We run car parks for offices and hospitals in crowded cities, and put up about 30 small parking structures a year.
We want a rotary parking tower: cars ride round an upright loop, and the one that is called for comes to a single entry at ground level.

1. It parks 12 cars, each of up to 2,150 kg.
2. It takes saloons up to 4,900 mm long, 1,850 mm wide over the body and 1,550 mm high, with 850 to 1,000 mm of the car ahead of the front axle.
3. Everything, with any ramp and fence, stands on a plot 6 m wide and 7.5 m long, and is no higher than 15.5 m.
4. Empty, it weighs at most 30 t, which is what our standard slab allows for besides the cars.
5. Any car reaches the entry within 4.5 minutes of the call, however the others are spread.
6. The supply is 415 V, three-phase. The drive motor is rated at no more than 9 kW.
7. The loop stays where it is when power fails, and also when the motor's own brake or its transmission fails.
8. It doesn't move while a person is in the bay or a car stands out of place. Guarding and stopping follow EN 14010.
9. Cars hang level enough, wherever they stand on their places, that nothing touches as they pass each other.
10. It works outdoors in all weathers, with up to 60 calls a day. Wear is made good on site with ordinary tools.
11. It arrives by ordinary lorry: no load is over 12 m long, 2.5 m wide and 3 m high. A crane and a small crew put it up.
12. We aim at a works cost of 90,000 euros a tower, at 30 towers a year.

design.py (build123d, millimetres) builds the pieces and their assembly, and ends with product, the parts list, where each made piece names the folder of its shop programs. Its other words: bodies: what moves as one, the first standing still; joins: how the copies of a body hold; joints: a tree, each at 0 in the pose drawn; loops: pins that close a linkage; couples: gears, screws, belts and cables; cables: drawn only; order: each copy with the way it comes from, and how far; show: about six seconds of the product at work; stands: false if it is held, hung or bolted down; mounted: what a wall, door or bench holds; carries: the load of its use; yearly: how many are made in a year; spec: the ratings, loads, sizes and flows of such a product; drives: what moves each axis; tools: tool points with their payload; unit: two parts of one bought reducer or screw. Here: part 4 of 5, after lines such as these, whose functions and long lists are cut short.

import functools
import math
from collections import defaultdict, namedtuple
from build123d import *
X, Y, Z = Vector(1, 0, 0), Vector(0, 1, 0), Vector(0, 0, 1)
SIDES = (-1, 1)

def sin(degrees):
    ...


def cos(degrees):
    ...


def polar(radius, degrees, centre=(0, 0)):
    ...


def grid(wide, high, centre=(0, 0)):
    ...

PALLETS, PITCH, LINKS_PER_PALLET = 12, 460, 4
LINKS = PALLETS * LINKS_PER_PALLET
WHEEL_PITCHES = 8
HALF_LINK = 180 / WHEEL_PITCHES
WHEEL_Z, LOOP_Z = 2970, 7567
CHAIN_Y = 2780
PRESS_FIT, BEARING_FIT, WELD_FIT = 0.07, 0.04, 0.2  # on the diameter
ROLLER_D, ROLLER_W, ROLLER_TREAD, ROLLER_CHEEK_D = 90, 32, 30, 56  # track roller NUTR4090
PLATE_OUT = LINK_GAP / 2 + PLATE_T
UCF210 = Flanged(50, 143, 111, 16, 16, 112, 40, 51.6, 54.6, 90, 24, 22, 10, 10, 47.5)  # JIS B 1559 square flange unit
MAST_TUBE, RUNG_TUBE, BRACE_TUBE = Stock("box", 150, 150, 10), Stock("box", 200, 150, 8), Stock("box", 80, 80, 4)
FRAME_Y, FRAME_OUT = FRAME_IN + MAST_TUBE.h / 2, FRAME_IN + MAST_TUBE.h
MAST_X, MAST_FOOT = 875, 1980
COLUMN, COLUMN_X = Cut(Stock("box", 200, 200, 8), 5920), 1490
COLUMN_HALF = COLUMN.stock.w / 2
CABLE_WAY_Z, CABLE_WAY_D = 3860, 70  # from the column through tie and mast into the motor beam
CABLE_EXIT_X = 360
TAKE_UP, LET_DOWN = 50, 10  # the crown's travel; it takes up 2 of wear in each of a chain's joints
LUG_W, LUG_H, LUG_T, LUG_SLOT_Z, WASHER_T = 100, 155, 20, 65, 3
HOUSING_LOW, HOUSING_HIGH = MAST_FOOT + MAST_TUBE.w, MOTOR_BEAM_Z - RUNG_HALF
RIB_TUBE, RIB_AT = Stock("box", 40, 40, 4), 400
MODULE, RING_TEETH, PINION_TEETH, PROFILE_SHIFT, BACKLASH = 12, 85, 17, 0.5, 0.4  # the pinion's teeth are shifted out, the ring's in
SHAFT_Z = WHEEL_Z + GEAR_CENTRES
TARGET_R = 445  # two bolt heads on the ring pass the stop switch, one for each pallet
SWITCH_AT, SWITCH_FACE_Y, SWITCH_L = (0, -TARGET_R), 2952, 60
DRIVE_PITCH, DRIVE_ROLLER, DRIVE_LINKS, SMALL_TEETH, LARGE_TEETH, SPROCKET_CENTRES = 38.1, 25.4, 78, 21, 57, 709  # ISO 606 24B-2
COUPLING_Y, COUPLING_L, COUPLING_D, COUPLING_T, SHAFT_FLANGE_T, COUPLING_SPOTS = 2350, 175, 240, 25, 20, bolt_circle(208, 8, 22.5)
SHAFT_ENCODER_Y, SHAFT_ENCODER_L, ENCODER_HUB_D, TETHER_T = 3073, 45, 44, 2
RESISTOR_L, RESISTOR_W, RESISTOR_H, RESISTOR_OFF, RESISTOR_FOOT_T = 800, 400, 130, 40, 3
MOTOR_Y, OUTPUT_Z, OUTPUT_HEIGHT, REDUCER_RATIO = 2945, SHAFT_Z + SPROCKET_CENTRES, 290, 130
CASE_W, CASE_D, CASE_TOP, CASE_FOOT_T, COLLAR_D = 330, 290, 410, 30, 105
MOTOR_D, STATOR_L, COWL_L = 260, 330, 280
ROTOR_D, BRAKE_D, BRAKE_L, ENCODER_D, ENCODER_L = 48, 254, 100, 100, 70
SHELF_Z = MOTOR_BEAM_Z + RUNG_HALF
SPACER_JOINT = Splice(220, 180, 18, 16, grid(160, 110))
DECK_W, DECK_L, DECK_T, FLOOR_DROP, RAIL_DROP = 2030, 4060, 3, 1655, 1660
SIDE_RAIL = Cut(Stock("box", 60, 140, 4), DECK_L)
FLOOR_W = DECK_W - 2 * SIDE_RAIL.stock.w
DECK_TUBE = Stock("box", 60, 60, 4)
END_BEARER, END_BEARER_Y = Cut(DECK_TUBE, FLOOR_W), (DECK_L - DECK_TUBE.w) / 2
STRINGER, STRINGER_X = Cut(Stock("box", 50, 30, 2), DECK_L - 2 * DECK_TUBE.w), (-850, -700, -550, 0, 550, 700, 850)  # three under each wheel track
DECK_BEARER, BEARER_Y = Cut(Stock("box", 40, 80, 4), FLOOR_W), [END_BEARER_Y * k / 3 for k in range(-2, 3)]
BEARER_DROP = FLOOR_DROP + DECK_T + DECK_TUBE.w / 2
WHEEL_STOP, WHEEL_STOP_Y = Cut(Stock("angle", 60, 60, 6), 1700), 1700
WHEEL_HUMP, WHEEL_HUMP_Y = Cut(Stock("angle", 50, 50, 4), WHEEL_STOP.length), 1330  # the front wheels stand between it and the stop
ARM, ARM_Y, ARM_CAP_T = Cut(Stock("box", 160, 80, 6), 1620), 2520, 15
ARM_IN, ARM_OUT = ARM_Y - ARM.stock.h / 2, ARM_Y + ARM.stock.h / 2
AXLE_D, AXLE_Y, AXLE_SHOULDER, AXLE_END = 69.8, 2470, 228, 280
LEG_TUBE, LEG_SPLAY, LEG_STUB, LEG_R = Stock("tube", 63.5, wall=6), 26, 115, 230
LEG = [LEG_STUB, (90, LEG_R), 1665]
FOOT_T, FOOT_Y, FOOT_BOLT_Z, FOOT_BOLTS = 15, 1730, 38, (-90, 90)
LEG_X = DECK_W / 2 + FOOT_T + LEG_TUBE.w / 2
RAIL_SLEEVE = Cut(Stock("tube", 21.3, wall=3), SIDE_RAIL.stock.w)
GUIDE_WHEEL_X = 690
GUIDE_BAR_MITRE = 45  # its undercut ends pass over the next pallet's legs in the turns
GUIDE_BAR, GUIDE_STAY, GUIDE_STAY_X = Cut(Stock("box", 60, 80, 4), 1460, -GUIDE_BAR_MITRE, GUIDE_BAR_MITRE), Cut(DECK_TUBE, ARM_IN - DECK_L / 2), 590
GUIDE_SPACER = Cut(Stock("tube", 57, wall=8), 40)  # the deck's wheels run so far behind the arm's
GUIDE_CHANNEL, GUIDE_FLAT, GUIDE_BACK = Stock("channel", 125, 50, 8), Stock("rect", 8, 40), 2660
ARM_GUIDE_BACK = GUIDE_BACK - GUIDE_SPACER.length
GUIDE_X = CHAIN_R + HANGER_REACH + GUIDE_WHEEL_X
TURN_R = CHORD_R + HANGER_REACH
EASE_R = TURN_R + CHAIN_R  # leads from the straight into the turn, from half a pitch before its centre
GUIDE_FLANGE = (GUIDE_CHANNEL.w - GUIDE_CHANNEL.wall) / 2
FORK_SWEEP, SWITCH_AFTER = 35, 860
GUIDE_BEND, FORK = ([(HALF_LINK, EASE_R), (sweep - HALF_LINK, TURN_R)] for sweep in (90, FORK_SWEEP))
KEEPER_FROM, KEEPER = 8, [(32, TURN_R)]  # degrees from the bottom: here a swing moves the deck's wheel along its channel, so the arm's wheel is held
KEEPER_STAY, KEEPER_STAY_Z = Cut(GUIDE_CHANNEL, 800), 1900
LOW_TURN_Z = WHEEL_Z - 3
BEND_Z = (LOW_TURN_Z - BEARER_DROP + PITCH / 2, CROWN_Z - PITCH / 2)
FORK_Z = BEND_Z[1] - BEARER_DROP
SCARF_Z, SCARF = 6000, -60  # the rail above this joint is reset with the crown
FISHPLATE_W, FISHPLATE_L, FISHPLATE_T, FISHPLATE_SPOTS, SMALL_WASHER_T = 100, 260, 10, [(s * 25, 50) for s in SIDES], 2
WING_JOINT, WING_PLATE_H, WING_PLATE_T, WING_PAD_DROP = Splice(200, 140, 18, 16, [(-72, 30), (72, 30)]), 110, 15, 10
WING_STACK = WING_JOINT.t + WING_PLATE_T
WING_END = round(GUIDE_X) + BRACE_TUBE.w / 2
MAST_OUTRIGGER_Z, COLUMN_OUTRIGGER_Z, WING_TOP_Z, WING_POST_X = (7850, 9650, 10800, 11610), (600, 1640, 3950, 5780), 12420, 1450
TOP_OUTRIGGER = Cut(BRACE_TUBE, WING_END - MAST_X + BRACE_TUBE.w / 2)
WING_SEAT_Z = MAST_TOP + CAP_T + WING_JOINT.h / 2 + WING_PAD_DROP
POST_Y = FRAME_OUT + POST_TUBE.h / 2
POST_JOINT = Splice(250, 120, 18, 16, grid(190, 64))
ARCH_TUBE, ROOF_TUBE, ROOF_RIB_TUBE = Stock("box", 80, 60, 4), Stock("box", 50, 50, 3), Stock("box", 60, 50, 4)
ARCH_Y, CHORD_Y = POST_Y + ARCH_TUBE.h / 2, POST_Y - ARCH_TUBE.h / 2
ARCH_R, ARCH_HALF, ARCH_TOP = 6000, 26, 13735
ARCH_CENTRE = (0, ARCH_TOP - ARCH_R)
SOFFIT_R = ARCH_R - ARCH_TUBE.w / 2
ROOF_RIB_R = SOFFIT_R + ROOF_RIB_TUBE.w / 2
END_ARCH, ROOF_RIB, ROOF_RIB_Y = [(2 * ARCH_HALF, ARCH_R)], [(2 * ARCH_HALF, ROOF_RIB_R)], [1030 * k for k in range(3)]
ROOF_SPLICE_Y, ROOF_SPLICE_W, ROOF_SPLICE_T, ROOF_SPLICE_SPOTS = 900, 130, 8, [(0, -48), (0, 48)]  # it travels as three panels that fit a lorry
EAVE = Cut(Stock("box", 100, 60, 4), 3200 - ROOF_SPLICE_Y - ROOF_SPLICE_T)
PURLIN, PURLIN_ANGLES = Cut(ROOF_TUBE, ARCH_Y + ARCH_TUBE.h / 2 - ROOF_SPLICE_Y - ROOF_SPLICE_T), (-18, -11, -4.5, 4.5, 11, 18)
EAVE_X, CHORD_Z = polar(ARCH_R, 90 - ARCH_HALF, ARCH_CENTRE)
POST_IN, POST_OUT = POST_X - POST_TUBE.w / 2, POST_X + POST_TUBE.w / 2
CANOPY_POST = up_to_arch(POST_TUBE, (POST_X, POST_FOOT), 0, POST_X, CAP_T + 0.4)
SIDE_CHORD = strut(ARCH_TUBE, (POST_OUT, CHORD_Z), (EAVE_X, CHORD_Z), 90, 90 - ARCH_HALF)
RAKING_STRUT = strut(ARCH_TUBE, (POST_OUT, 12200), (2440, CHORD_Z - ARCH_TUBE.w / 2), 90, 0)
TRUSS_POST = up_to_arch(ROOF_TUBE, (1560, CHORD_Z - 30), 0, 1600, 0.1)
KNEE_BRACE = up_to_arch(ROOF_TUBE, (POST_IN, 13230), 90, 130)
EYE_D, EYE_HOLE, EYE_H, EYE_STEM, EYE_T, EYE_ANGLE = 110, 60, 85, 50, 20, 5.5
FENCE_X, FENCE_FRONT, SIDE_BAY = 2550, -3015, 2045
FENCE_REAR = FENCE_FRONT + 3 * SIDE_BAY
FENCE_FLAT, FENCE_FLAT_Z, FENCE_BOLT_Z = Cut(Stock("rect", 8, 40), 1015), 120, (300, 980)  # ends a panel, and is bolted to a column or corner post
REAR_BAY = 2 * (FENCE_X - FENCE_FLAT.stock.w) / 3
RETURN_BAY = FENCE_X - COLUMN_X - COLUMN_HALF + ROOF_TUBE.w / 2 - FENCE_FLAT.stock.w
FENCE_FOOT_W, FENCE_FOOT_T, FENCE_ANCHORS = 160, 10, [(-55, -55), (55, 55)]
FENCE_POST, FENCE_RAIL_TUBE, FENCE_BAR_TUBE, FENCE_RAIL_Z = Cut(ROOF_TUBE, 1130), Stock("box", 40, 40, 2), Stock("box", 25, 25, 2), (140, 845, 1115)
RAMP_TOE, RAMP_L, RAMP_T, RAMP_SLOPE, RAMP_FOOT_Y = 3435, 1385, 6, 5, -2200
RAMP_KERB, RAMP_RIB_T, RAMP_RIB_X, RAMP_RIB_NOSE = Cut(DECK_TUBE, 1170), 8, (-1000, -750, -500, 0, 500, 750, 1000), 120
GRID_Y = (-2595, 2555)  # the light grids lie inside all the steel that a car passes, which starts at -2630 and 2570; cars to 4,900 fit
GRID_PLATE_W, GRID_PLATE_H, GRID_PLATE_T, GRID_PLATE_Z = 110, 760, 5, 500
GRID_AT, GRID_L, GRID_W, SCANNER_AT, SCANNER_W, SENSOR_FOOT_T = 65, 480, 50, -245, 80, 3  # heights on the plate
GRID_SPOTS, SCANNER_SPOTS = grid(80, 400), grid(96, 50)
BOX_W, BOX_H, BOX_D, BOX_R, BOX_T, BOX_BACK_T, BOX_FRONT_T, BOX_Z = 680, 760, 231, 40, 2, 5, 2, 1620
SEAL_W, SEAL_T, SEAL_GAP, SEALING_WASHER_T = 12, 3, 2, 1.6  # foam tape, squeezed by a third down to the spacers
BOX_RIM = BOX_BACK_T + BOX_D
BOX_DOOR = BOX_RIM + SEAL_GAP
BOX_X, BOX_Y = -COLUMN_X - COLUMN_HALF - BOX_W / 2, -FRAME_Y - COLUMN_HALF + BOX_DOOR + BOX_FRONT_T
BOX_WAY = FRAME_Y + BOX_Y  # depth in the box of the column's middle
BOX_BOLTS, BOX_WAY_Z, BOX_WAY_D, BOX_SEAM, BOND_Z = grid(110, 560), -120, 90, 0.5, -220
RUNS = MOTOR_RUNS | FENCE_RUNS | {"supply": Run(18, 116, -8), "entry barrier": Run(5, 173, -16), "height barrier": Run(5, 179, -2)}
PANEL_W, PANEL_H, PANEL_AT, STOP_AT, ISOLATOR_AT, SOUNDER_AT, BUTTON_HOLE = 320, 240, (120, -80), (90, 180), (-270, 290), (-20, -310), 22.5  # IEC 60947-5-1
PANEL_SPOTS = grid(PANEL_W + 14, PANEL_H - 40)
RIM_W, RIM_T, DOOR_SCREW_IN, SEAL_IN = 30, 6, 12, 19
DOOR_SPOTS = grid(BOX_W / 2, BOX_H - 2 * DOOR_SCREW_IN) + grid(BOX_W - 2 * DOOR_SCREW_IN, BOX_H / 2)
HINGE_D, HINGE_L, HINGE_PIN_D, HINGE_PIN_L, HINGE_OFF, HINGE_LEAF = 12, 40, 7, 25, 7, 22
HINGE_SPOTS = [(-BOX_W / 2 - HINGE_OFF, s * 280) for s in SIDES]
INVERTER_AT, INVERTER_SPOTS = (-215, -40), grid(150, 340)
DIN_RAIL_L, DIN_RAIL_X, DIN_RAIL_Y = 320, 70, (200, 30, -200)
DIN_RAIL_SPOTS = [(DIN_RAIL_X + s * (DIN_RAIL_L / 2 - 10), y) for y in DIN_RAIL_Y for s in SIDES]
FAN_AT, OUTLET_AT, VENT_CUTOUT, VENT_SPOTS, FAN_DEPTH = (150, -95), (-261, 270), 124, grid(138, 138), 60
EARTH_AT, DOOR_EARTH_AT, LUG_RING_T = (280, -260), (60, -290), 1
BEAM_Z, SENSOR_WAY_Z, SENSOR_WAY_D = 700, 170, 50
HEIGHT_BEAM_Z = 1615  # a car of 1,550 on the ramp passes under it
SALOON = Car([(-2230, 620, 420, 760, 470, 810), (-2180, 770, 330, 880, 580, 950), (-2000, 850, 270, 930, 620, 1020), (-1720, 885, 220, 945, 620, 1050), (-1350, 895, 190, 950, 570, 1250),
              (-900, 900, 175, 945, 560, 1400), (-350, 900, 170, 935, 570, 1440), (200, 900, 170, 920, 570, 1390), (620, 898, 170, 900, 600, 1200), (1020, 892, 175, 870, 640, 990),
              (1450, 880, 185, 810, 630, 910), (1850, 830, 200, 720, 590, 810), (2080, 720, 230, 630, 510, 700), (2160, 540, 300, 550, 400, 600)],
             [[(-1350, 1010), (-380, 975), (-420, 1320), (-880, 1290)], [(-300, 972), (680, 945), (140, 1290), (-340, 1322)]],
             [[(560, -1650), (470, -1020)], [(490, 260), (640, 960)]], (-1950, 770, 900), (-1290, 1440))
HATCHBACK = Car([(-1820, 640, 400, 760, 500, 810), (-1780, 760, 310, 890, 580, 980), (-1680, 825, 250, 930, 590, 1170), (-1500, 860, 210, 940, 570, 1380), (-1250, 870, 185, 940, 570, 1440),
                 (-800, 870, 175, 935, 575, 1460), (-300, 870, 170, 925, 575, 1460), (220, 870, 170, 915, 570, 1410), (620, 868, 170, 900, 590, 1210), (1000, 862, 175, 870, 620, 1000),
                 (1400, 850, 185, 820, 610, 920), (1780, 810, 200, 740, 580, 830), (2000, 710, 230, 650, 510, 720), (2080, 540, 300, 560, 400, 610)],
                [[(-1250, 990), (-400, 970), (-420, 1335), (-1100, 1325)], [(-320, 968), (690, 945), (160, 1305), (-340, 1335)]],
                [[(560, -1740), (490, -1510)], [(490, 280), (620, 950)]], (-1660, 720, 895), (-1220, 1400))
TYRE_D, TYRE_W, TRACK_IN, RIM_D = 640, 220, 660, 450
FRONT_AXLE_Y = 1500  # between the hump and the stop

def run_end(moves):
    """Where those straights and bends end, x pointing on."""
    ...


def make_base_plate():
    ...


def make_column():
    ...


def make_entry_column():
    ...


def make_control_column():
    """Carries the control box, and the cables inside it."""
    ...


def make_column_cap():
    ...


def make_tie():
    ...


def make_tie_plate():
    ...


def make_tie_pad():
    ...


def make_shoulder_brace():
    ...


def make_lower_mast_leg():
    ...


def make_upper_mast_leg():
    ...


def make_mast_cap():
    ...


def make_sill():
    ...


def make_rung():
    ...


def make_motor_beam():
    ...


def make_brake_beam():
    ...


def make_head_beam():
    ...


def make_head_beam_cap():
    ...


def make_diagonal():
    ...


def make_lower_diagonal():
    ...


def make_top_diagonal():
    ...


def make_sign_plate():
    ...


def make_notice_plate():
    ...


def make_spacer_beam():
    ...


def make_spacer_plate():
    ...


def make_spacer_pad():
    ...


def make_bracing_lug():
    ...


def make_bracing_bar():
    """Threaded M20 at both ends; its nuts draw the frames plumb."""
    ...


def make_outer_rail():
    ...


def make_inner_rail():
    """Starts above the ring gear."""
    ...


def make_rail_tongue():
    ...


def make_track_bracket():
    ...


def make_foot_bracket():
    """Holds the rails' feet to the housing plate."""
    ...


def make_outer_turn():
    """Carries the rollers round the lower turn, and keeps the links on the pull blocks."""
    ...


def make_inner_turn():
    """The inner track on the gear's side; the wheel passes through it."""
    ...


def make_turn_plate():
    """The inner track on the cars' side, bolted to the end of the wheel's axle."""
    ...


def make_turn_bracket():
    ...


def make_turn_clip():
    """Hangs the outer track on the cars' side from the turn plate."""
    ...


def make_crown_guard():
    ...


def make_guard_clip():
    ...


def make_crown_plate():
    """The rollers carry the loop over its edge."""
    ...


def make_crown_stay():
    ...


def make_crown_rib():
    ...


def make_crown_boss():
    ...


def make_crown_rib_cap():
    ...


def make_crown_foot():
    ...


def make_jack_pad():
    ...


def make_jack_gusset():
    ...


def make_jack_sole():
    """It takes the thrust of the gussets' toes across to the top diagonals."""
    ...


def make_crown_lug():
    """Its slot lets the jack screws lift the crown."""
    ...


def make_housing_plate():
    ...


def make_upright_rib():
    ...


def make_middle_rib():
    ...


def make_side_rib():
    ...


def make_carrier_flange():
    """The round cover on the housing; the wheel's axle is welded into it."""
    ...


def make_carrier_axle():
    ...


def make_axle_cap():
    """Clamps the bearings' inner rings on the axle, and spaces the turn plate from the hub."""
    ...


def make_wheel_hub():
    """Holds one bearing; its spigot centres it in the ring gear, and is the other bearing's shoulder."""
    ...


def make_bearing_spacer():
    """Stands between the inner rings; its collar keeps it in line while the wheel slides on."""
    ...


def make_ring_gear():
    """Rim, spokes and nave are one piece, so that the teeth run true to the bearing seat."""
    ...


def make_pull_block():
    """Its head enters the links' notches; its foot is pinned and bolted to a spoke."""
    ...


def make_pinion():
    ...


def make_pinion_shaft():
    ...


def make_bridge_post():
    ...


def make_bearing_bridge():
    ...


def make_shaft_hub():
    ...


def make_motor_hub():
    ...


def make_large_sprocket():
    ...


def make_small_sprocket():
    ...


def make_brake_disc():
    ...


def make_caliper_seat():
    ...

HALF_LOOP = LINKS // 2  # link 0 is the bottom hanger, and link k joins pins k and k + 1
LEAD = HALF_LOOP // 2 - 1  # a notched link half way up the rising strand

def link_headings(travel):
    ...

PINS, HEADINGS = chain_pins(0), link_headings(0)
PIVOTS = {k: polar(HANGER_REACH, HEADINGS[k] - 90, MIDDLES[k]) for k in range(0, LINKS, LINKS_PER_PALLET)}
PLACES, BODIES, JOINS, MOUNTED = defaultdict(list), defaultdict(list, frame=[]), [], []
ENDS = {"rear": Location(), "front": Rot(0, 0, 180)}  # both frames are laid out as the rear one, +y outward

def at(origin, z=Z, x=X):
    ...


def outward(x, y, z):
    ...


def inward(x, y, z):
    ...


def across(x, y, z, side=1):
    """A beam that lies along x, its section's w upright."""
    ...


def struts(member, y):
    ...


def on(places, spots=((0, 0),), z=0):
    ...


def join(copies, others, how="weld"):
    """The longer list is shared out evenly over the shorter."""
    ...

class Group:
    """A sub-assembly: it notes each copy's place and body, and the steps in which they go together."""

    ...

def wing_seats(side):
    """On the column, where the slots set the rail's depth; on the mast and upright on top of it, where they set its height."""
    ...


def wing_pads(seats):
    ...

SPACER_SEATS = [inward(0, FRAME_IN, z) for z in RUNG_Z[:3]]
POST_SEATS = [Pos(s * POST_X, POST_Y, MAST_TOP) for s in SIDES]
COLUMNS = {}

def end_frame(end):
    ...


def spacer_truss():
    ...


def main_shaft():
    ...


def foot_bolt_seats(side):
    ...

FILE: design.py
def deck_weldment(pallet):
    g, rail_x = pallet.aside("deck"), (DECK_W - SIDE_RAIL.stock.w) / 2
    rails = g.put("Side rail", [outward(s * rail_x, -DECK_L / 2, -RAIL_DROP) for s in SIDES])
    under = -FLOOR_DROP - DECK_T - STRINGER.stock.h
    bearers = g.put("End bearer", [across(-FLOOR_W / 2, e * END_BEARER_Y, -BEARER_DROP) for e in SIDES], -Z)
    between = g.put("Deck bearer", [across(-FLOOR_W / 2, y, under - DECK_BEARER.stock.w / 2) for y in BEARER_Y], -Z)
    stringers = g.put("Stringer", [outward(x, -STRINGER.length / 2, under + STRINGER.stock.h / 2) for x in STRINGER_X], Z, weld=[[bearer] for bearer in bearers + between])
    for s, rail in zip(SIDES, rails):
        join(bearers + between, [rail])
        g.put("Rail sleeve", on(foot_bolt_seats(s), z=-RAIL_SLEEVE.length), s * X, 100, weld=[[rail]])
    floor = g.put("Deck plate", Pos(0, 0, -FLOOR_DROP - DECK_T), Z, weld=[rails, bearers, stringers])  # stitch welds
    g.put("Wheel stop", at((-WHEEL_STOP.length / 2, WHEEL_STOP_Y, -FLOOR_DROP), X, Y), Z, weld=[floor])
    ridge = (WHEEL_HUMP.stock.w + WHEEL_HUMP.stock.wall) * sin(45) - FLOOR_DROP
    g.put("Wheel hump", at((-WHEEL_HUMP.length / 2, WHEEL_HUMP_Y, ridge), X, -Y - Z), Z, weld=[floor])
    for e in SIDES:
        g.put("Side rail cap", [at((s * rail_x, e * DECK_L / 2, -RAIL_DROP), e * Y) for s in SIDES], e * Y, weld=[rails])
    stays = g.put("Guide stay", [outward(s * GUIDE_STAY_X, DECK_L / 2, -BEARER_DROP) for s in SIDES], Y, weld=[bearers[-1:]])
    bar = g.put("Guide bar", across(-GUIDE_BAR.length / 2, ARM_Y, -BEARER_DROP), Y, weld=[stays])
    g.put("Guide sleeve", [outward(s * GUIDE_WHEEL_X, ARM_IN, -BEARER_DROP) for s in SIDES], Y, weld=[bar])
    for s in SIDES:
        g.put("Guide bar cap", across(s * GUIDE_BAR.length / 2, ARM_Y, -BEARER_DROP, s) * Rot(0, -GUIDE_BAR_MITRE, 0), s * X, weld=[bar])
    return g, floor


GREEN_ARMS, GREEN_FRONT_LEGS, GREEN_REAR_LEGS = (9, 10, 12), (10, 11, 12), (1,)  # pallets count anticlockwise from the bottom
CARS = ["Hatchback", "White saloon", "White saloon", "Black saloon", "Grey saloon", "Black saloon", "White saloon", "Grey saloon", "Red saloon", "Charcoal saloon", "White saloon", "White saloon"]

def park(pallet, number, floor):
    kind = CARS[number - 1].split()[-1].title()
    car = HATCHBACK if kind == "Hatchback" else SALOON
    g, axles = pallet.aside("car", Pos(0, FRONT_AXLE_Y - car.axles[1], -FLOOR_DROP)), [across(0, y, TYRE_D / 2) for y in car.axles]
    tyres = [g.copy("Car tyres", axle) for axle in axles]
    g.step([g.copy(piece, Location()) for piece in (CARS[number - 1], f"{kind} glazing", f"{kind} lamps")] + tyres + [g.copy("Car rims", axle) for axle in axles])
    join(tyres, floor, "rests")
    pallet.take(g, -Y, 5000)


def hang_pallet(tower, k):
    number, (x, z) = k // LINKS_PER_PALLET + 1, PIVOTS[k]
    g = Group(f"pallet {number}", Pos(x, 0, z), f"pallet {number}")
    tube = g.put("Top tube", outward(0, -ARM_IN, 0))
    for e, piece, green in ((-1, "Green front arm" if number in GREEN_ARMS else "Front arm", GREEN_FRONT_LEGS), (1, "Rear arm", GREEN_REAR_LEGS)):
        yoke = g.aside(piece.lower())
        arm = yoke.put(piece, across(-ARM.length / 2, e * ARM_Y, 0))
        yoke.put("Stub axle", at((0, e * AXLE_Y, 0), e * Y), e * Y, weld=[arm])
        if e > 0:
            yoke.put("Guide sleeve", [outward(s * GUIDE_WHEEL_X, ARM_IN, 0) for s in SIDES], Y, weld=[arm])
        for s in SIDES:
            end = yoke.put("Arm cap", across(s * ARM.length / 2, e * ARM_Y, 0, s), s * X, weld=[arm])
            place = at((s * (LEG_X - LEG_R - LEG_STUB), e * ARM_Y, 0), (s * X).cross(Vector(0, -e * sin(LEG_SPLAY), -cos(LEG_SPLAY))), s * X)
            leg = yoke.put("Green leg" if number in green else "Leg", place, s * X, weld=[end])
            yoke.put("Leg cap", place * at((LEG_STUB + LEG_R, LEG_R + LEG[-1], 0), Y), -Z, weld=[leg])
            yoke.put("Leg foot", at((s * DECK_W / 2, e * FOOT_Y, -RAIL_DROP), s * X, s * Y), -Z, weld=[leg])
        g.take(yoke, e * Y, 1200)
        join(arm, tube)
    deck, floor = deck_weldment(g)
    g.take(deck, -Z)
    for s in SIDES:
        g.put("Bolt M14x80", foot_bolt_seats(s), -s * X, 100)
    for pin, drop, spacer in (("Guide pin", 0, 0), ("Deck guide pin", BEARER_DROP, GUIDE_SPACER.length)):
        wheels = [inward(s * GUIDE_WHEEL_X, ARM_OUT + spacer + ROLLER_W, -drop) for s in SIDES]
        if spacer:
            g.put("Guide spacer", on(wheels, z=ROLLER_W), Y)
        g.put("Roller", wheels, Y)
        g.put(pin, wheels, Y)
        g.put("Lock nut M24", on(wheels, z=ROLLER_W + spacer + ARM.stock.h), -Y, 60)
    seats = [at((0, e * (CHAIN_Y - PLATE_OUT), 0), -e * Y) for e in SIDES]
    for seat in seats:
        g.flange_bearing("Pallet bearing", UCF210, seat, -Plane(seat).z_dir, f"link {k}", g.body)
    park(g, number, floor)
    tower.take(g, Z if k == HALF_LOOP else X if k < HALF_LOOP else -X, 3500)
    for seat in seats:
        tower.bolt("Bolt M14x70", g.place * seat, grid(UCF210.centres, UCF210.centres), UCF210.flange, f"link {k}")


def guide_x(z):
    """Where the anti-swing rail lies at that height."""
    beyond = max(BEND_Z[0] - z, z - BEND_Z[1], 0)
    if beyond < EASE_R * sin(HALF_LINK):
        return GUIDE_X - EASE_R + math.sqrt(EASE_R**2 - beyond**2)
    return GUIDE_WHEEL_X + math.sqrt(TURN_R**2 - (beyond - PITCH / 2) ** 2)


def straight_guide(s, back, z):
    return at((s * GUIDE_X, back, z), Z, -X)


def toward_turn(s, back, z, way):
    """On the rail's centre line and in its back: x points up (way 1) or down, y toward the tower's middle."""
    return at((s * GUIDE_X, back, z), -way * s * Y, way * Z)


def put_guide_back(g, piece, start, onto):
    """Returns it, and the place between its flanges."""
    wall = GUIDE_CHANNEL.wall
    return g.put(piece, Pos(0, -wall / 2, 0) * start * Pos(0, 0, -wall / 2), -Y, weld=[onto]), Pos(0, -wall - GUIDE_FLAT.h / 2, 0) * start


def put_guide_curve(g, pieces, start, onto):
    back, between = put_guide_back(g, pieces[0], start, onto)
    for s, flange in zip(SIDES, pieces[1:]):
        g.put(flange, between * Pos(0, s * GUIDE_FLANGE), -Y, weld=[back])
    return back


def put_mouth(g, start, onto):
    back, between = put_guide_back(g, "Mouth back", start, onto)
    g.put("Guide horn", [between * Rot(flip, 0, 0) * Pos(0, GUIDE_FLANGE) for flip in (0, 180)], -Y, weld=[back])


def put_guide_bend(g, start, onto):
    back = put_guide_curve(g, ("Bend back", "Outer bend", "Inner bend"), start, onto)
    put_mouth(g, start * run_end(GUIDE_BEND), back)
    return back


def put_outrigger(g, piece, s, z, rail, back=GUIDE_BACK):
    standoff = g.put("Guide standoff" if back == GUIDE_BACK else "Long standoff", outward(s * guide_x(z), back, z), Y, 400, weld=[rail])
    outrigger = g.put(piece, across(s * WING_END, FRAME_Y, z, -s), Y, weld=[standoff])
    g.put("Outrigger cap", across(s * WING_END, FRAME_Y, z, s), s * X, weld=[outrigger])
    return outrigger


def lower_wing(s):
    """One side of the anti-swing rail below the scarf, with its keeper and outriggers."""
    g = Group(f"lower guide wing {SIDES.index(s) + 1}")
    long = g.put("Long guide", straight_guide(s, GUIDE_BACK, BEND_Z[0]))
    low_end = put_guide_bend(g, toward_turn(s, GUIDE_BACK, BEND_Z[0], -1), long)
    g.put("Fishplate", outward(s * GUIDE_X, GUIDE_BACK, SCARF_Z), Y, weld=[long])
    stay = g.put("Keeper stay", at((s * (GUIDE_X - GUIDE_CHANNEL.w / 2), ARM_GUIDE_BACK, KEEPER_STAY_Z), -s * X, s * Z), Y, weld=[long])
    x, z = polar(TURN_R, KEEPER_FROM - 90, (GUIDE_WHEEL_X, LOW_TURN_Z))
    start = at((s * x, ARM_GUIDE_BACK, z), -s * Y, (s * cos(KEEPER_FROM), 0, sin(KEEPER_FROM)))
    keeper = put_guide_curve(g, ("Keeper back", "Outer keeper", "Inner keeper"), start, stay)
    for end in (Rot(0, 0, 180), run_end(KEEPER)):
        put_mouth(g, start * end, keeper)
    outriggers = [put_outrigger(g, "Column outrigger", s, z, long if z > BEND_Z[0] else low_end) for z in COLUMN_OUTRIGGER_Z]
    g.put("Wing plate", on(wing_seats(s)[0], z=WING_JOINT.t), Y, weld=[sum(outriggers, [])])
    return g, low_end


def upper_wing(s):
    """The same above the scarf: the deck wheel's channel ends in the fork, the arm wheel's starts above it."""
    g, arm_start = Group(f"upper guide wing {SIDES.index(s) + 1}"), FORK_Z + SWITCH_AFTER
    long = g.put("Upper guide", straight_guide(s, GUIDE_BACK, SCARF_Z + LET_DOWN))
    fork = put_guide_curve(g, ("Fork back", "Fork flange", "Fork lead"), toward_turn(s, GUIDE_BACK, FORK_Z, 1), long)
    short = g.put("Short guide", straight_guide(s, ARM_GUIDE_BACK, arm_start), -Y)
    put_mouth(g, toward_turn(s, ARM_GUIDE_BACK, arm_start, -1), short)
    high_end = put_guide_bend(g, toward_turn(s, ARM_GUIDE_BACK, BEND_Z[1], 1), short)
    outriggers = {z: put_outrigger(g, "Mast outrigger", s, z, fork if z > FORK_Z else long) for z in MAST_OUTRIGGER_Z[:3]}
    for piece, z, rail in (("Mast outrigger", MAST_OUTRIGGER_Z[3], short), ("Top outrigger", WING_TOP_Z, high_end)):
        outriggers[z] = put_outrigger(g, piece, s, z, rail, ARM_GUIDE_BACK)
    g.put("Outrigger cap", across(s * (WING_END - TOP_OUTRIGGER.length), FRAME_Y, WING_TOP_Z, -s), -s * X, weld=[outriggers[WING_TOP_Z]])
    for low, high, xs in ((*MAST_OUTRIGGER_Z[2:], (WING_POST_X, WING_END - BRACE_TUBE.w / 2)), (MAST_OUTRIGGER_Z[3], WING_TOP_Z, (WING_END - BRACE_TUBE.w / 2,))):
        g.put("Wing post", [Pos(s * x, FRAME_Y, low + BRACE_TUBE.w / 2) for x in xs], Y, weld=[outriggers[low], outriggers[high]])
    outriggers[WING_TOP_Z] = g.put("Wing stub", Pos(s * MAST_X, FRAME_Y, WING_SEAT_Z - WING_PLATE_H / 2), Y, weld=[outriggers[WING_TOP_Z]])
    g.put("Wing plate", on(sum(wing_seats(s)[1:], []), z=WING_JOINT.t), -s * X, weld=[sum(outriggers.values(), [])])
    return g


def fit_guide(tower, s):
    lower, low_end = lower_wing(s)
    for wing, groups in ((upper_wing(s), wing_seats(s)[1:]), (lower, wing_seats(s)[:1])):
        tower.take(wing, [80 * Y, 40 * Z, 2000 * s * X])
        for seats in groups:
            for piece, z in (("Washer M16", WING_STACK), ("Bolt M16x35", WING_STACK + WASHER_T)):
                tower.put(piece, on(wing_pads(seats), WING_JOINT.spots, z), Plane(seats[0]).z_dir, 100)
    for piece, z in (("Washer M10", FISHPLATE_T), ("Bolt M10x20", FISHPLATE_T + SMALL_WASHER_T)):
        tower.bolt(piece, outward(s * GUIDE_X, GUIDE_BACK, SCARF_Z), FISHPLATE_SPOTS, z)
    foot = tower.aside(f"guide foot {SIDES.index(s) + 1}", Pos(s * (GUIDE_WHEEL_X + FENCE_FOOT_T), GUIDE_BACK, 0))
    MOUNTED.extend(sole := foot.put("Foot plate", Pos(0, FENCE_FOOT_W / 2, 0)))
    foot.put("Guide foot", at((-FENCE_FOOT_T / 2, 0, 0), X, Y), Z, weld=[sole, low_end])
    tower.take(foot, Y)


def radial(radius, degrees, y):
    """On the roof's arc, so many degrees from its crown: z points up from the roof, x along the arc toward -x."""
    x, z = polar(radius, 90 - degrees, ARCH_CENTRE)
    return at((x, y, z), (sin(degrees), 0, cos(degrees)), (-cos(degrees), 0, sin(degrees)))


def canopy_truss(end):
    g = Group(f"{end} truss", ENDS[end])
    feet = g.put("Post plate", on(POST_SEATS, z=POST_JOINT.t))
    places = struts(CANOPY_POST, POST_Y)
    posts = g.put("Canopy post", places, Z, weld=[feet])
    g.put("Middle chord", across(-POST_IN, CHORD_Y, CHORD_Z), -Y, weld=[posts])
    caps = g.put("Canopy post cap", [p * Pos(0, 0, CANOPY_POST.cut.length) * Rot(0, -CANOPY_POST.cut.end, 0) for p in places], Z, weld=[posts])
    chords = g.put("Side chord", struts(SIDE_CHORD, CHORD_Y), -Y, weld=[posts])
    bow = g.put("End arch", radial(ARCH_R, ARCH_HALF, ARCH_Y) * Rot(-90, 0, 0), Y, weld=[caps, chords])
    g.put("Raking strut", struts(RAKING_STRUT, CHORD_Y), -Y, weld=[posts, chords])
    g.put("Truss post", struts(TRUSS_POST, POST_Y + ROOF_TUBE.h / 2), Y, weld=[bow, chords])
    g.put("Knee brace", struts(KNEE_BRACE, POST_Y + ROOF_TUBE.h / 2), Y, weld=[bow, posts])
    g.put("Lifting eye", [radial(ARCH_R + ARCH_TUBE.w / 2, s * EYE_ANGLE, ARCH_Y - EYE_T / 2) * Rot(90, 0, 0) for s in SIDES], Z, weld=[bow])
    return g, bow


def roof_lines(y):
    """The eaves and the purlins where they cross that y; z runs along them."""
    lengthwise = at((0, 0, 0), -Y, Z)
    return ([radial(ARCH_R, s * ARCH_HALF, y) * Pos(-s * EAVE.stock.h / 2, 0, 0) * lengthwise for s in SIDES],
            [radial(SOFFIT_R - (ROOF_TUBE.w + WELD_FIT) / 2, angle, y) * lengthwise for angle in PURLIN_ANGLES])


def roof_panel(g, pieces, start, ribs_y, splices):
    """Ribs, then eaves and purlins from y = start, and their splice plates: each at a y, and the way that it faces."""
    ribs = g.put("Roof rib", [radial(ROOF_RIB_R, ARCH_HALF, y) * Rot(-90, 0, 0) for y in ribs_y])
    members = [g.put(piece, lines, Y, 3300, weld=[[rib] for rib in ribs]) for piece, lines in zip(pieces, roof_lines(start))]
    for y, way in splices:
        for piece, lines, tubes in zip(("Eave plate", "Purlin plate"), roof_lines(y), members):
            g.put(piece, lines, way, weld=[tubes])
    return members


def canopy():
    g, inside, outside = Group("canopy"), ROOF_SPLICE_Y - ROOF_SPLICE_T, ROOF_SPLICE_Y + ROOF_SPLICE_T
    roof_panel(g, ("Middle eave", "Middle purlin"), -inside, ROOF_RIB_Y[:1], [(inside, Y), (-ROOF_SPLICE_Y, -Y)])
    for (end, place), way in zip(ENDS.items(), (Y, -Y)):
        panel = g.aside(f"{end} panel", place)
        eaves, purlins = roof_panel(panel, ("Eave", "Purlin"), outside, ROOF_RIB_Y[1:], [(ROOF_SPLICE_Y, -Y)])
        panel.put("Eave cap", roof_lines(outside + EAVE.length)[0], Y, weld=[eaves])
        panel.put("Fence post cap", roof_lines(outside + PURLIN.length)[1], Y, weld=[purlins])
        truss, bow = canopy_truss(end)
        panel.take(truss, Y)
        join(eaves + purlins, bow)
        g.take(panel, way)
        for line in sum(roof_lines(outside), []):
            heads, up = on(place * line, ROOF_SPLICE_SPOTS), 400 * Plane(place * line).x_dir
            g.put("Bolt M10x30", heads, [50 * way, up])
            g.put("Nut M10", [head * at((0, 0, inside - outside), -Z) for head in heads], [-50 * way, up])
    return g


def fence_panel(g, posts, bays):
    """posts: piece, x, y; bays: the post that it starts from, its direction, rail and span, whether it ends in a flat, and the counts of bars.

    Returns each bay's rails, and the seats of each flat's bolts.
    """
    bay_rails, seats = [], []
    feet = g.put("Foot plate", [Pos(x, y, 0) for _, x, y in posts])
    uprights = [g.put(piece, Pos(x, y, FENCE_FOOT_T), Z, weld=[[foot]]) for (piece, x, y), foot in zip(posts, feet)]
    g.put("Fence post cap", [Pos(x, y, FENCE_FOOT_T + FENCE_POST.length) for _, x, y in posts], Z, weld=[sum(uprights, [])])
    for k, way, piece, span, bolted, counts in bays:
        start, face = Vector(posts[k][1:]), way.cross(Z)
        rails = g.put(piece, [at(start + way * ROOF_TUBE.w / 2 + Z * z, way, Z) for z in FENCE_RAIL_Z], face, 100, weld=uprights[k:k + (1 if bolted else 2)])
        for row, (bar, count) in enumerate(zip(("Long fence bar", "Short fence bar"), counts)):
            places = [Pos(start + way * span * n / (count + 1) + Z * (FENCE_RAIL_Z[row] + FENCE_RAIL_TUBE.w / 2)) for n in range(1, count + 1)]
            g.put(bar, places, face, 100, weld=[[rail] for rail in rails[row:row + 2]])
        if bolted:
            end = start + way * (span - ROOF_TUBE.w / 2)
            g.put("Fence flat", at(end + way * FENCE_FLAT.stock.w / 2 + Z * FENCE_FLAT_Z, Z, way), way, 100, weld=[rails])
            seats.append([at(end + Z * z, -way, Z) for z in FENCE_BOLT_Z])
        bay_rails.append(rails)
    MOUNTED.extend(feet)
    return bay_rails, seats


def fit_fence(tower):
    """The grids' senders are on the left, their mirrors on the right; the two scanners look from opposite corners."""
    for s in SIDES:
        g = Group(f"side fence {SIDES.index(s) + 1}")
        bays = [(k, Y, "Side fence rail", SIDE_BAY, False, (7, 5)) for k in range(3)] + [(0, -s * X, "Return fence rail", RETURN_BAY, True, (3, 2))]
        rails, (seats,) = fence_panel(g, [("Fence post" if k < 3 else "Corner post", s * FENCE_X, FENCE_FRONT + k * SIDE_BAY) for k in range(4)], bays)
        for e, y, bay in zip(SIDES, GRID_Y, rails[::2]):
            back = at((s * (FENCE_X - FENCE_RAIL_TUBE.w / 2), y, GRID_PLATE_Z), -s * X, -s * Y)
            g.put("Grid plate", back, -s * X, weld=[[rail] for rail in bay[:2]])
            for piece, up, spots in [("Light grid" if s < 0 else "Grid mirror", GRID_AT, GRID_SPOTS)] + [("Scanner", SCANNER_AT, SCANNER_SPOTS)] * (e == s):
                g.put(piece, back * Pos(0, up, GRID_PLATE_T), -s * X)
                g.bolt("Screw M5x8", back * Pos(0, up, GRID_PLATE_T), spots, SENSOR_FOOT_T)
        tower.take(g, s * X, 1500)
        tower.put("Bolt M10x20", seats, s * X, 50)
    g = Group("rear fence")
    bays = [(k, way, "Rear fence rail", REAR_BAY, bolted, (6, 5)) for k, way, bolted in ((0, -X, True), (0, X, False), (1, X, True))]
    _, flats = fence_panel(g, [("Fence post", s * REAR_BAY / 2, FENCE_REAR) for s in SIDES], bays)
    tower.take(g, Y)
    for s, seats in zip(SIDES, flats):
        tower.put("Bolt M10x70", seats, -s * X, 100)
        tower.put("Nut M10", [seat * at((0, 0, -FENCE_FLAT.stock.w - ROOF_TUBE.w), -Z) for seat in seats], s * X, 50)


def ramp():
    g, slope = Group("ramp"), Pos(0, -RAMP_TOE, 0) * Rot(RAMP_SLOPE, 0, 0)
    top = g.put("Ramp plate", slope * Pos(0, RAMP_L / 2, 0))
    ribs = g.put("Ramp rib", [at((x - RAMP_RIB_T / 2, -RAMP_TOE, 0), X, Y) for x in RAMP_RIB_X], -Z, weld=[top])
    places = [slope * inward(s * (DECK_W - DECK_TUBE.w) / 2, RAMP_L, RAMP_T + DECK_TUBE.h / 2) for s in SIDES]
    kerbs = g.put("Ramp kerb", places, Z, weld=[top])
    g.put("Kerb cap", on(places, z=RAMP_KERB.length), Plane(slope).z_dir, weld=[kerbs])
    MOUNTED.extend(g.put("Foot plate", [Pos(s * (RAMP_RIB_X[-1] + (RAMP_RIB_T + FENCE_FOOT_W) / 2), RAMP_FOOT_Y, 0) for s in SIDES], -Z, weld=[[ribs[0], ribs[-1]]]))
    return g


BOX = inward(BOX_X, BOX_Y, BOX_Z)
Device = namedtuple("Device", "rail x w h depth grams name")
DEVICES = {
    "Main breaker": Device(0, -25, 54, 90, 70, 400, "circuit breaker 3-pole 415 V 32 A"),
    "Surge protector": Device(0, 45, 72, 90, 70, 450, "surge protector type 2, 4-pole 415 V"),
    "Motor contactor": Device(0, 120, 55, 90, 100, 600, "contactor 415 V 32 A with overload relay, coil 24 V"),
    "Brake contactor": Device(0, 180, 45, 90, 90, 350, "contactor 415 V 9 A, coil 24 V"),
    "Power supply": Device(1, -30, 50, 120, 110, 600, "power supply 415 V to 24 V 120 W"),
    "PLC": Device(1, 75, 130, 100, 80, 500, "PLC 24 V, 14 inputs, 10 outputs, buffered"),
    "Safety relay": Device(1, 180, 67, 100, 110, 400, "configurable safety relay 24 V, ten two-channel inputs and speed monitor"),
    "Control breaker": Device(2, -30, 36, 90, 70, 250, "circuit breaker 2-pole 415 V 6 A"),
    "Terminal block": Device(2, 70, 120, 70, 50, 300, "terminal block 415 V 41 A with earth terminal"),
    "Second brake contactor": Device(2, 175, 45, 78, 90, 300, "contactor 415 V 7 A, coil 24 V"),
}


def fit_control_box(tower):
    g, floor = Group("control box", BOX), Pos(0, 0, BOX_BACK_T)
    back = g.put("Box back", Location())
    wall = g.put("Box wall", floor, Z, weld=[back])
    rim = g.put("Box rim", Pos(0, 0, BOX_RIM - RIM_T), Z, weld=[wall])
    g.put("Hinge pin leaf", on(Location(), HINGE_SPOTS, BOX_DOOR), -X, weld=[wall])
    for row, y in enumerate(DIN_RAIL_Y):
        strip = g.aside(f"rail {row + 1}", floor * Pos(0, y, 0))
        rail = strip.put("DIN rail", Pos(DIN_RAIL_X, 0, 0))
        for name, device in DEVICES.items():
            if device.rail == row:
                join(strip.put(name, Pos(device.x, 0, 0), X, 400), rail, "clamp")
        g.take(strip, Z)
    g.bolt("Screw M5x6", floor, DIN_RAIL_SPOTS, 1)
    g.bolt("Earth lug", floor, [EARTH_AT], 0)
    g.bolt("Earth screw", floor, [EARTH_AT], LUG_RING_T)
    g.put("Inverter", floor * Pos(*INVERTER_AT), Z)
    g.bolt("Screw M5x8", floor * Pos(*INVERTER_AT), INVERTER_SPOTS, 3)
    for piece, spot in (("Filter fan", FAN_AT), ("Outlet filter", OUTLET_AT)):
        g.put(piece, at(spot, -Z), -Z)
        g.bolt("Screw M5x8", at(spot, -Z), VENT_SPOTS, 3)
    join(g.put("Sounder", at(SOUNDER_AT, -Z), -Z), back, "clamp")
    tower.take(g, -Y, 800)
    side = at((-COLUMN_X - COLUMN_HALF - BOX_T, -FRAME_Y, BOX_Z), -X, Y)
    tower.bolt("Bolt M8x12", side, BOX_BOLTS, 0)
    tower.bolt("Earth lug", side, [(0, -BOND_Z)], 0)
    tower.bolt("Frame earth screw", side, [(0, -BOND_Z)], LUG_RING_T)
    join(tower.put("Box grommet", side * Pos(0, -BOX_WAY_Z), -X, 30), wall, "press")
    for e, piece, column in ((-1, "Sensor grommet", COLUMNS["front", 1]), (1, "Rear grommet", COLUMNS["rear", -1])):
        join(tower.put(piece, at((-COLUMN_X - COLUMN_HALF, e * FRAME_Y, SENSOR_WAY_Z), -X, Y), -X, 30), column, "press")
    join(tower.put("Door seal", BOX * Pos(0, 0, BOX_RIM), -Y), rim, "glue")
    join(tower.bolt("Door spacer", BOX, DOOR_SPOTS, BOX_RIM), rim, "glue")
    door = g.aside("front", Pos(0, 0, BOX_DOOR))
    front, inside = door.put("Box front", Location()), at(DOOR_EARTH_AT, -Z)
    door.put("Hinge socket leaf", on(Location(), HINGE_SPOTS), Z, weld=[front])
    join(door.put("Earth stud", on(inside, z=-BOX_FRONT_T), Z), front, "press")
    door.put("Earth lug", inside, -Z)
    door.put("Nut M5", on(inside, z=LUG_RING_T), -Z)
    door.put("Operator panel", Pos(*PANEL_AT, BOX_FRONT_T), Z)
    door.bolt("Screw M5x8", at(PANEL_AT, -Z), PANEL_SPOTS, 0)
    for piece, spot in (("Stop button", STOP_AT), ("Main switch", ISOLATOR_AT)):
        join(door.put(piece, Pos(*spot, BOX_FRONT_T), Z), front, "clamp")  # by their own panel clips
    tower.take(door, [HINGE_L * Z, -800 * Y])
    tower.steps[-1]["turn"] = {"at": list(on(BOX, HINGE_SPOTS, BOX_DOOR)[0].position), "axis": [0, 0, -1], "angle": 90}  # hung on open, and swung shut
    tower.bolt("Sealing washer", BOX, DOOR_SPOTS, BOX_DOOR + BOX_FRONT_T)
    tower.bolt("Screw M6x12", BOX, DOOR_SPOTS, BOX_DOOR + BOX_FRONT_T + SEALING_WASHER_T)


def erect():
    tower = Group("tower")
    tower.take(end_frame("rear"))
    tower.take(spacer_truss(), -Y, 800)
    tower.take(end_frame("front"), -Y, 800)
    tower.take(main_shaft(), X, 2500)
    for end, way in zip(ENDS.values(), (-Y, Y)):
        tower.bolt_round("Bolt M16x35", [end * p for p in on(SPACER_SEATS, SPACER_JOINT.spots, 2 * SPACER_JOINT.t)], 400 * way, 2000 * X)
        tower.bolt_round("Bolt M16x70", on(end * inward(0, COUPLING_Y, SHAFT_Z), COUPLING_SPOTS, SHAFT_FLANGE_T), 100 * way, 2000 * X, "main shaft")
        tower.bolt_round("Lock nut M16", on(end * outward(0, COUPLING_Y, SHAFT_Z), COUPLING_SPOTS, COUPLING_T), -40 * way, 2000 * X, "main shaft")
    for k in sorted(PIVOTS, key=lambda k: min(k, LINKS - k)):  # side by side from the bottom up, which keeps the loop balanced
        hang_pallet(tower, k)
    for s in SIDES:
        fit_guide(tower, s)
    tower.take(canopy(), Z, 2000)
    for end, way in zip(ENDS.values(), (Y, -Y)):
        for s in SIDES:
            places = [end * p for p in on(POST_SEATS, [spot for spot in POST_JOINT.spots if s * spot[0] > 0], 2 * POST_JOINT.t)]
            tower.put("Bolt M16x35", places, [40 * Z, 600 * way])
    tower.take(ramp(), -Y, 1500)
    fit_fence(tower)
    fit_control_box(tower)
    return tower.steps


# ======== Cables

MAINS_D = 11  # three cores of 6 mm2
DUCT_X, LOOM_LEVEL = -90, 213  # the way between inverter and rails, and the level of the leads on the door


def cable(d, corners, finish="black rubber"):
    """Straight runs, with bends of four diameters' radius at the corners."""
    points = [Vector(c) for c in corners]
    ways = [(b - a).normalized() for a, b in zip(points, points[1:])]
    stations = [(points[0], ways[0])]
    for corner, before, after in zip(points[1:], ways, ways[1:]):
        stations += [(corner - before * 4 * d, before), (corner + after * 4 * d, after)]
    return {"d": d, "finish": finish, "through": [["frame", list(p), list(way)] for p, way in stations + [(points[-1], ways[-1])]]}


def in_box(*corners):
    return [(BOX * Pos(c)).position for c in corners]


def terminal(name, shoulder, level, x=0):
    """From a device's upper (1) or lower (-1) terminals out to a wiring level in the box."""
    device = DEVICES[name]
    spot = (device.x + x, DIN_RAIL_Y[device.rail] + shoulder * (device.h / 2 + 23) / 2)
    return in_box((*spot, BOX_BACK_T + 0.7 * device.depth), (*spot, level))


def inverter_terminal(y, level):
    return in_box((INVERTER_AT[0] + 90, y, level), (INVERTER_AT[0] + 170, y, level))


def into_column(run, z, x=0):
    """Out of the box through its grommet, and along the inside of the control column to the height z."""
    y, way = BOX_Y - run.level, BOX_WAY_Z + run.aside
    return [*in_box((BOX_W / 2 - 90, way, run.level)), (x - COLUMN_X, y, BOX_Z + way), (x - COLUMN_X, y, z)]


def to_motor_beam(run, z):
    x, y = run.aside - CABLE_EXIT_X, BOX_Y - run.level
    return [*into_column(run, CABLE_WAY_Z - 16), (x, y, CABLE_WAY_Z - 16), (x, y, z)]


def along_fence(run, y):
    """Out at the control column's foot, and along the left fence's lowest rail."""
    x, z = run.level - BOX_WAY + FENCE_RAIL_TUBE.w - FENCE_X, SENSOR_WAY_Z + run.aside
    return [*into_column(run, z, run.aside - 55), (x, BOX_Y - run.level, z), (x, y, z)]


def up_rear_column(run, z):
    x, y = run.aside - COLUMN_X, FRAME_Y + BOX_WAY - run.level
    return [*along_fence(run, y), (x, y, SENSOR_WAY_Z + run.aside), (x, y, z)]


def to_brake_beam(run, z):
    x, y, way = run.aside - CABLE_EXIT_X, FRAME_Y + BOX_WAY - run.level, CABLE_WAY_Z + run.aside
    return [*up_rear_column(run, way), (x, y, way), (x, y, z)]

def cables():
    tail, behind, sensor_x = OUTPUT_Z + CASE_TOP + STATOR_L, MOTOR_D / 2 + 60 - MOTOR_Y, FENCE_X - 60
    door, earth, signal = BOX_DOOR + BOX_FRONT_T, {"finish": "green plastic"}, "dark grey plastic"
    motor, brake, encoder, shaft_encoder, stop, safety_brake, resistor, rear, front_grid, rear_grid, front_scanner, rear_scanner, supply, entry, height = RUNS.values()
    face, switch_y, encoder_y = -FRAME_OUT - 5, -SWITCH_FACE_Y - SWITCH_L - 12, -SHAFT_ENCODER_Y - SHAFT_ENCODER_L / 2
    round_the_back, scanner_z = FENCE_REAR - ROOF_TUBE.w + 15, GRID_PLATE_Z + SCANNER_AT

    def link(d, level, a, b):
        return cable(d, terminal(*a[:2], level, *a[2:]) + terminal(*b[:2], level, *b[2:])[::-1])

    def to_spot(d, level, device, spot, depth):
        return cable(d, terminal(*device[:2], level, *device[2:]) + in_box((*spot, level), (*spot, depth)))

    def to_door(d, level, device, aside, start, end, *on_door):
        """Round the inverter and along the hinges' side, where it twists as the door opens."""
        x = ISOLATOR_AT[0] + aside
        return cable(d, terminal(*device[:2], level, *device[2:]) + in_box((DUCT_X, start, level), (x, start, level), (x, start, LOOM_LEVEL), (x, end, LOOM_LEVEL), *on_door))

    def down_housing(run, start, x, corners):
        return cable(run.d, start + to_motor_beam(run, SHELF_Z + 40) + [(x, face, SHELF_Z + 40), *corners], signal)

    def guard(run, x, corners):
        return cable(run.d, terminal("Safety relay", -1, run.level, x) + corners, signal)

    def to_barrier(run, z):
        return into_column(run, z) + [(50 - COLUMN_X, -FRAME_Y, z), (COLUMN_HALF - COLUMN_X - 16, -FRAME_Y, z)]

    def to_left_sensor(run, y, z):
        return along_fence(run, y - 80) + [(-sensor_x, y - 80, z), (-sensor_x, y, z)]

    def to_tail(run, start, d, z):
        return cable(run.d, start + to_motor_beam(run, tail - 200) + [(-150, behind, tail + z), (0, behind, tail + z), (0, d / 2 - MOTOR_Y, tail + z)])

    return [
        cable(supply.d, terminal("Terminal block", -1, supply.level) + into_column(supply, 400, -20) + [(-COLUMN_X, -FRAME_Y, 150), (-COLUMN_X, -FRAME_Y, 0)]),  # from the duct in the slab
        cable(motor.d, inverter_terminal(-160, motor.level) + to_motor_beam(motor, tail - 140) + [(-180, behind - 35, tail - 140), (-75, behind - 35, tail - 140)]),
        to_tail(brake, terminal("Brake contactor", -1, brake.level), BRAKE_D, 55),
        to_tail(encoder, inverter_terminal(-100, encoder.level), ENCODER_D, 140),
        down_housing(shaft_encoder, terminal("Safety relay", -1, shaft_encoder.level, -29), 45 - RIB_AT,
                     [(45 - RIB_AT, encoder_y, HOUSING_HIGH + 5), (-110, encoder_y, HOUSING_HIGH + 5), (-110, encoder_y, SHAFT_Z), (-ENCODER_D / 2, encoder_y, SHAFT_Z)]),
        down_housing(stop, terminal("PLC", -1, stop.level, 15), 24 - RIB_AT,
                     [(24 - RIB_AT, face, WHEEL_Z - TARGET_R), (0, switch_y - 25, WHEEL_Z - TARGET_R), (0, switch_y, WHEEL_Z - TARGET_R)]),
        cable(safety_brake.d, terminal("Brake contactor", -1, safety_brake.level, 8) + to_brake_beam(safety_brake, SHELF_Z + 220) + [(-100, FRAME_Y, SHELF_Z + 220)]),
        cable(resistor.d, inverter_terminal(-130, resistor.level) + to_brake_beam(resistor, SHELF_Z + 100) + [(-CABLE_EXIT_X, FRAME_OUT + RESISTOR_OFF, SHELF_Z + 100)]),
        guard(entry, -21, to_barrier(entry, BEAM_Z)),
        guard(height, -14, to_barrier(height, HEIGHT_BEAM_Z)),
        guard(rear, -7, up_rear_column(rear, BEAM_Z) + [(COLUMN_HALF - COLUMN_X - 16, FRAME_Y, BEAM_Z)]),
        *(guard(run, x, to_left_sensor(run, y - GRID_W / 2, GRID_PLATE_Z)) for run, x, y in zip((front_grid, rear_grid), (7, 14), GRID_Y)),
        guard(front_scanner, 21, to_left_sensor(front_scanner, GRID_Y[0] - SCANNER_W / 2, scanner_z)),
        guard(rear_scanner, 28, along_fence(rear_scanner, round_the_back) + [(sensor_x, round_the_back, SENSOR_WAY_Z), (sensor_x, GRID_Y[1] + 120, SENSOR_WAY_Z),
                                                                             (sensor_x, GRID_Y[1] + 120, scanner_z), (sensor_x, GRID_Y[1] + SCANNER_W / 2, scanner_z)]),
        to_door(MAINS_D, 124, ("Terminal block", 1, -40), 6, -240, ISOLATOR_AT[1] - 10),
        to_door(MAINS_D, 124, ("Main breaker", 1), -6, -255, ISOLATOR_AT[1] - 10),
        link(MAINS_D, 120, ("Main breaker", -1), ("Motor contactor", 1)),
        link(6, 100, ("Main breaker", -1, -10), ("Surge protector", -1)),
        link(8, 186, ("Main breaker", -1, -20), ("Control breaker", 1)),
        link(5, 132, ("Control breaker", -1, 10), ("Second brake contactor", -1)),
        link(5, 190, ("Second brake contactor", 1), ("Brake contactor", 1)),
        link(5, 125, ("Control breaker", -1, -10), ("Power supply", 1)),
        cable(4, terminal("Brake contactor", -1, 165, -15) + inverter_terminal(20, 165)[::-1]),  # frees the brake once the motor holds the load
        cable(MAINS_D, terminal("Motor contactor", -1, 140) + inverter_terminal(90, 140)[::-1]),
        link(4, 122, ("Power supply", -1), ("PLC", -1, -40)),
        to_spot(4, 100, ("Power supply", -1, -15), (FAN_AT[0] - 52, FAN_AT[1] - 52), FAN_DEPTH),
        link(4, 128, ("Power supply", -1, 10), ("Safety relay", -1)),
        link(4, 122, ("Safety relay", 1, -15), ("Motor contactor", -1, 15)),
        link(4, 122, ("Safety relay", 1, 15), ("Brake contactor", -1, 15)),
        link(4, 180, ("Safety relay", 1, 25), ("Second brake contactor", 1, 15)),
        cable(4, terminal("Safety relay", 1, 175, -25) + inverter_terminal(70, 175)[::-1]),  # safe torque off
        link(4, 128, ("PLC", 1, 40), ("Safety relay", 1, -5)),
        to_door(5, 160, ("Safety relay", 1, 5), 15, -230, STOP_AT[1], (STOP_AT[0] - BUTTON_HOLE / 2, STOP_AT[1], LOOM_LEVEL)),
        to_door(5, 110, ("PLC", -1, 45), 21, -280, PANEL_AT[1], (PANEL_AT[0] - PANEL_W / 2, PANEL_AT[1], LOOM_LEVEL)),
        cable(5, terminal("PLC", 1, 150, -30) + inverter_terminal(50, 150)[::-1]),
        to_spot(4, 150, ("PLC", 1, -50), SOUNDER_AT, 40),
        to_spot(6, 80, ("Terminal block", -1, 50), EARTH_AT, BOX_BACK_T + LUG_RING_T + 5) | earth,
        to_door(4, 150, ("Terminal block", -1, -30), -15, 150, DOOR_EARTH_AT[1], (*DOOR_EARTH_AT, LOOM_LEVEL), (*DOOR_EARTH_AT, door - 10)) | earth,
        cable(6, terminal("Terminal block", -1, BOX_WAY, 35) + in_box((BOX_W / 2 - 90, BOND_Z, BOX_WAY), (BOX_W / 2 - BOX_T - LUG_RING_T - 5, BOND_Z, BOX_WAY))) | earth,
        link(6, 95, ("Terminal block", 1, 55), ("Surge protector", -1, 25)) | earth,
        cable(6, terminal("Terminal block", 1, 100, -55) + inverter_terminal(-185, 100)[::-1]) | earth,
    ]


# ======== Motion

ABOUT = [0, -1, 0]  # anticlockwise, seen from the entry
TRAVEL_PER_DEGREE = PITCH * WHEEL_PITCHES / 360
OVERALL_RATIO = REDUCER_RATIO * LARGE_TEETH / SMALL_TEETH * RING_TEETH / PINION_TEETH
MOTOR_RPM, MOTOR_TORQUE, OVERLOAD, EFFICIENCY = 1450, 59, 1.5, 0.88  # the inverter limits the motor to one and a half times its rated torque
STRANDS = [("rising strand", 0, 1), ("falling strand", HALF_LOOP, -1)]  # first link and direction; the two halves balance each other over the crown
TOWED = [(first + k, first + k - way, way) for _, first, _ in STRANDS for way, end in zip(SIDES, (-1, HALF_LOOP))
         for k in range(LEAD + way, end, way)]  # each link, and the one it hangs on


def hinge(name, carrier, body, point, **more):
    return {"name": name, "type": "hinge", "on": carrier, "moves": body, "at": list(point), "axis": ABOUT, **more}


def in_front_chain(point):
    return [point[0], -CHAIN_Y, point[1]]


def fetch(levels, seconds, steps_per_pitch=8):
    """The loop runs on by so many pallets: every link follows the track, and every pallet hangs level."""
    count, turned, before, moves = levels * LINKS_PER_PALLET * steps_per_pitch, [0] * LINKS, HEADINGS, []
    for n in range(1, count + 1):
        travel = n * PITCH / steps_per_pitch
        now = link_headings(travel)
        turned, before = [t + (b - a + 180) % 360 - 180 for t, a, b in zip(turned, before, now)], now
        move = {"drive wheel": travel / TRAVEL_PER_DEGREE}
        move |= {f"chain pin {k}": round(turned[k] - turned[carrier], 5) for k, carrier, _ in TOWED}
        move |= {f"pivot {k // LINKS_PER_PALLET + 1}": round(-turned[k], 5) for k in PIVOTS}
        moves.append({"move": move, "seconds": seconds / count, "steady": True})
    return moves


def copies(name, piece):
    return [place * piece for place in PLACES[name]]


ORDER = erect()

if __name__ == "__main__":
    assembly = Compound(children=[
        *copies("Base plate", make_base_plate()),  # Base plate
        *copies("Column", make_column()),  # Column
        *copies("Entry column", make_entry_column()),  # Entry column
        *copies("Control column", make_control_column()),  # Control column
        *copies("Column cap", make_column_cap()),  # Column cap
        *copies("Tie", make_tie()),  # Tie
        *copies("Tie plate", make_tie_plate()),  # Tie plate
        *copies("Tie pad", make_tie_pad()),  # Tie pad
        *copies("Shoulder brace", make_shoulder_brace()),  # Shoulder brace
        *copies("Lower mast leg", make_lower_mast_leg()),  # Lower mast leg
        *copies("Upper mast leg", make_upper_mast_leg()),  # Upper mast leg
        *copies("Mast cap", make_mast_cap()),  # Mast cap
        *copies("Sill", make_sill()),  # Sill
        *copies("Rung", make_rung()),  # Rung
        *copies("Motor beam", make_motor_beam()),  # Motor beam
        *copies("Brake beam", make_brake_beam()),  # Brake beam
        *copies("Head beam", make_head_beam()),  # Head beam
        *copies("Head beam cap", make_head_beam_cap()),  # Head beam cap
        *copies("Diagonal", make_diagonal()),  # Diagonal
        *copies("Lower diagonal", make_lower_diagonal()),  # Lower diagonal
        *copies("Top diagonal", make_top_diagonal()),  # Top diagonal
        *copies("Sign plate", make_sign_plate()),  # Sign plate
        *copies("Notice plate", make_notice_plate()),  # Notice plate
        *copies("Spacer beam", make_spacer_beam()),  # Spacer beam
        *copies("Spacer plate", make_spacer_plate()),  # Spacer plate
        *copies("Spacer pad", make_spacer_pad()),  # Spacer pad
        *copies("Bracing lug", make_bracing_lug()),  # Bracing lug
        *copies("Bracing bar", make_bracing_bar()),  # Bracing bar
        *copies("Outer rail", make_outer_rail()),  # Outer rail
        *copies("Inner rail", make_inner_rail()),  # Inner rail
        *copies("Track bracket", make_track_bracket()),  # Track bracket
        *copies("Foot bracket", make_foot_bracket()),  # Foot bracket
        *copies("Rail tongue", make_rail_tongue()),  # Rail tongue
        *copies("Outer turn", make_outer_turn()),  # Outer turn
        *copies("Inner turn", make_inner_turn()),  # Inner turn
        *copies("Turn plate", make_turn_plate()),  # Turn plate
        *copies("Turn bracket", make_turn_bracket()),  # Turn bracket
        *copies("Turn clip", make_turn_clip()),  # Turn clip
        *copies("Crown guard", make_crown_guard()),  # Crown guard
        *copies("Guard clip", make_guard_clip()),  # Guard clip
        *copies("Crown plate", make_crown_plate()),  # Crown plate
        *copies("Crown stay", make_crown_stay()),  # Crown stay
        *copies("Crown rib", make_crown_rib()),  # Crown rib
        *copies("Crown boss", make_crown_boss()),  # Crown boss
        *copies("Crown rib cap", make_crown_rib_cap()),  # Crown rib cap
        *copies("Crown foot", make_crown_foot()),  # Crown foot
        *copies("Jack pad", make_jack_pad()),  # Jack pad
        *copies("Jack gusset", make_jack_gusset()),  # Jack gusset
        *copies("Jack sole", make_jack_sole()),  # Jack sole
        *copies("Crown lug", make_crown_lug()),  # Crown lug
        *copies("Housing plate", make_housing_plate()),  # Housing plate
        *copies("Upright rib", make_upright_rib()),  # Upright rib
        *copies("Middle rib", make_middle_rib()),  # Middle rib
        *copies("Side rib", make_side_rib()),  # Side rib
        *copies("Carrier flange", make_carrier_flange()),  # Carrier flange
        *copies("Carrier axle", make_carrier_axle()),  # Carrier axle
        *copies("Axle cap", make_axle_cap()),  # Axle cap
        *copies("Wheel hub", make_wheel_hub()),  # Wheel hub
        *copies("Bearing spacer", make_bearing_spacer()),  # Bearing spacer
        *copies("Ring gear", make_ring_gear()),  # Ring gear
        *copies("Pull block", make_pull_block()),  # Pull block
        *copies("Pinion", make_pinion()),  # Pinion
        *copies("Pinion shaft", make_pinion_shaft()),  # Pinion shaft
        *copies("Bridge post", make_bridge_post()),  # Bridge post
        *copies("Bearing bridge", make_bearing_bridge()),  # Bearing bridge
        *copies("Shaft hub", make_shaft_hub()),  # Shaft hub
        *copies("Motor hub", make_motor_hub()),  # Motor hub
        *copies("Large sprocket", make_large_sprocket()),  # Large sprocket
        *copies("Small sprocket", make_small_sprocket()),  # Small sprocket
        *copies("Brake disc", make_brake_disc()),  # Brake disc
        *copies("Caliper seat", make_caliper_seat()),  # Caliper seat
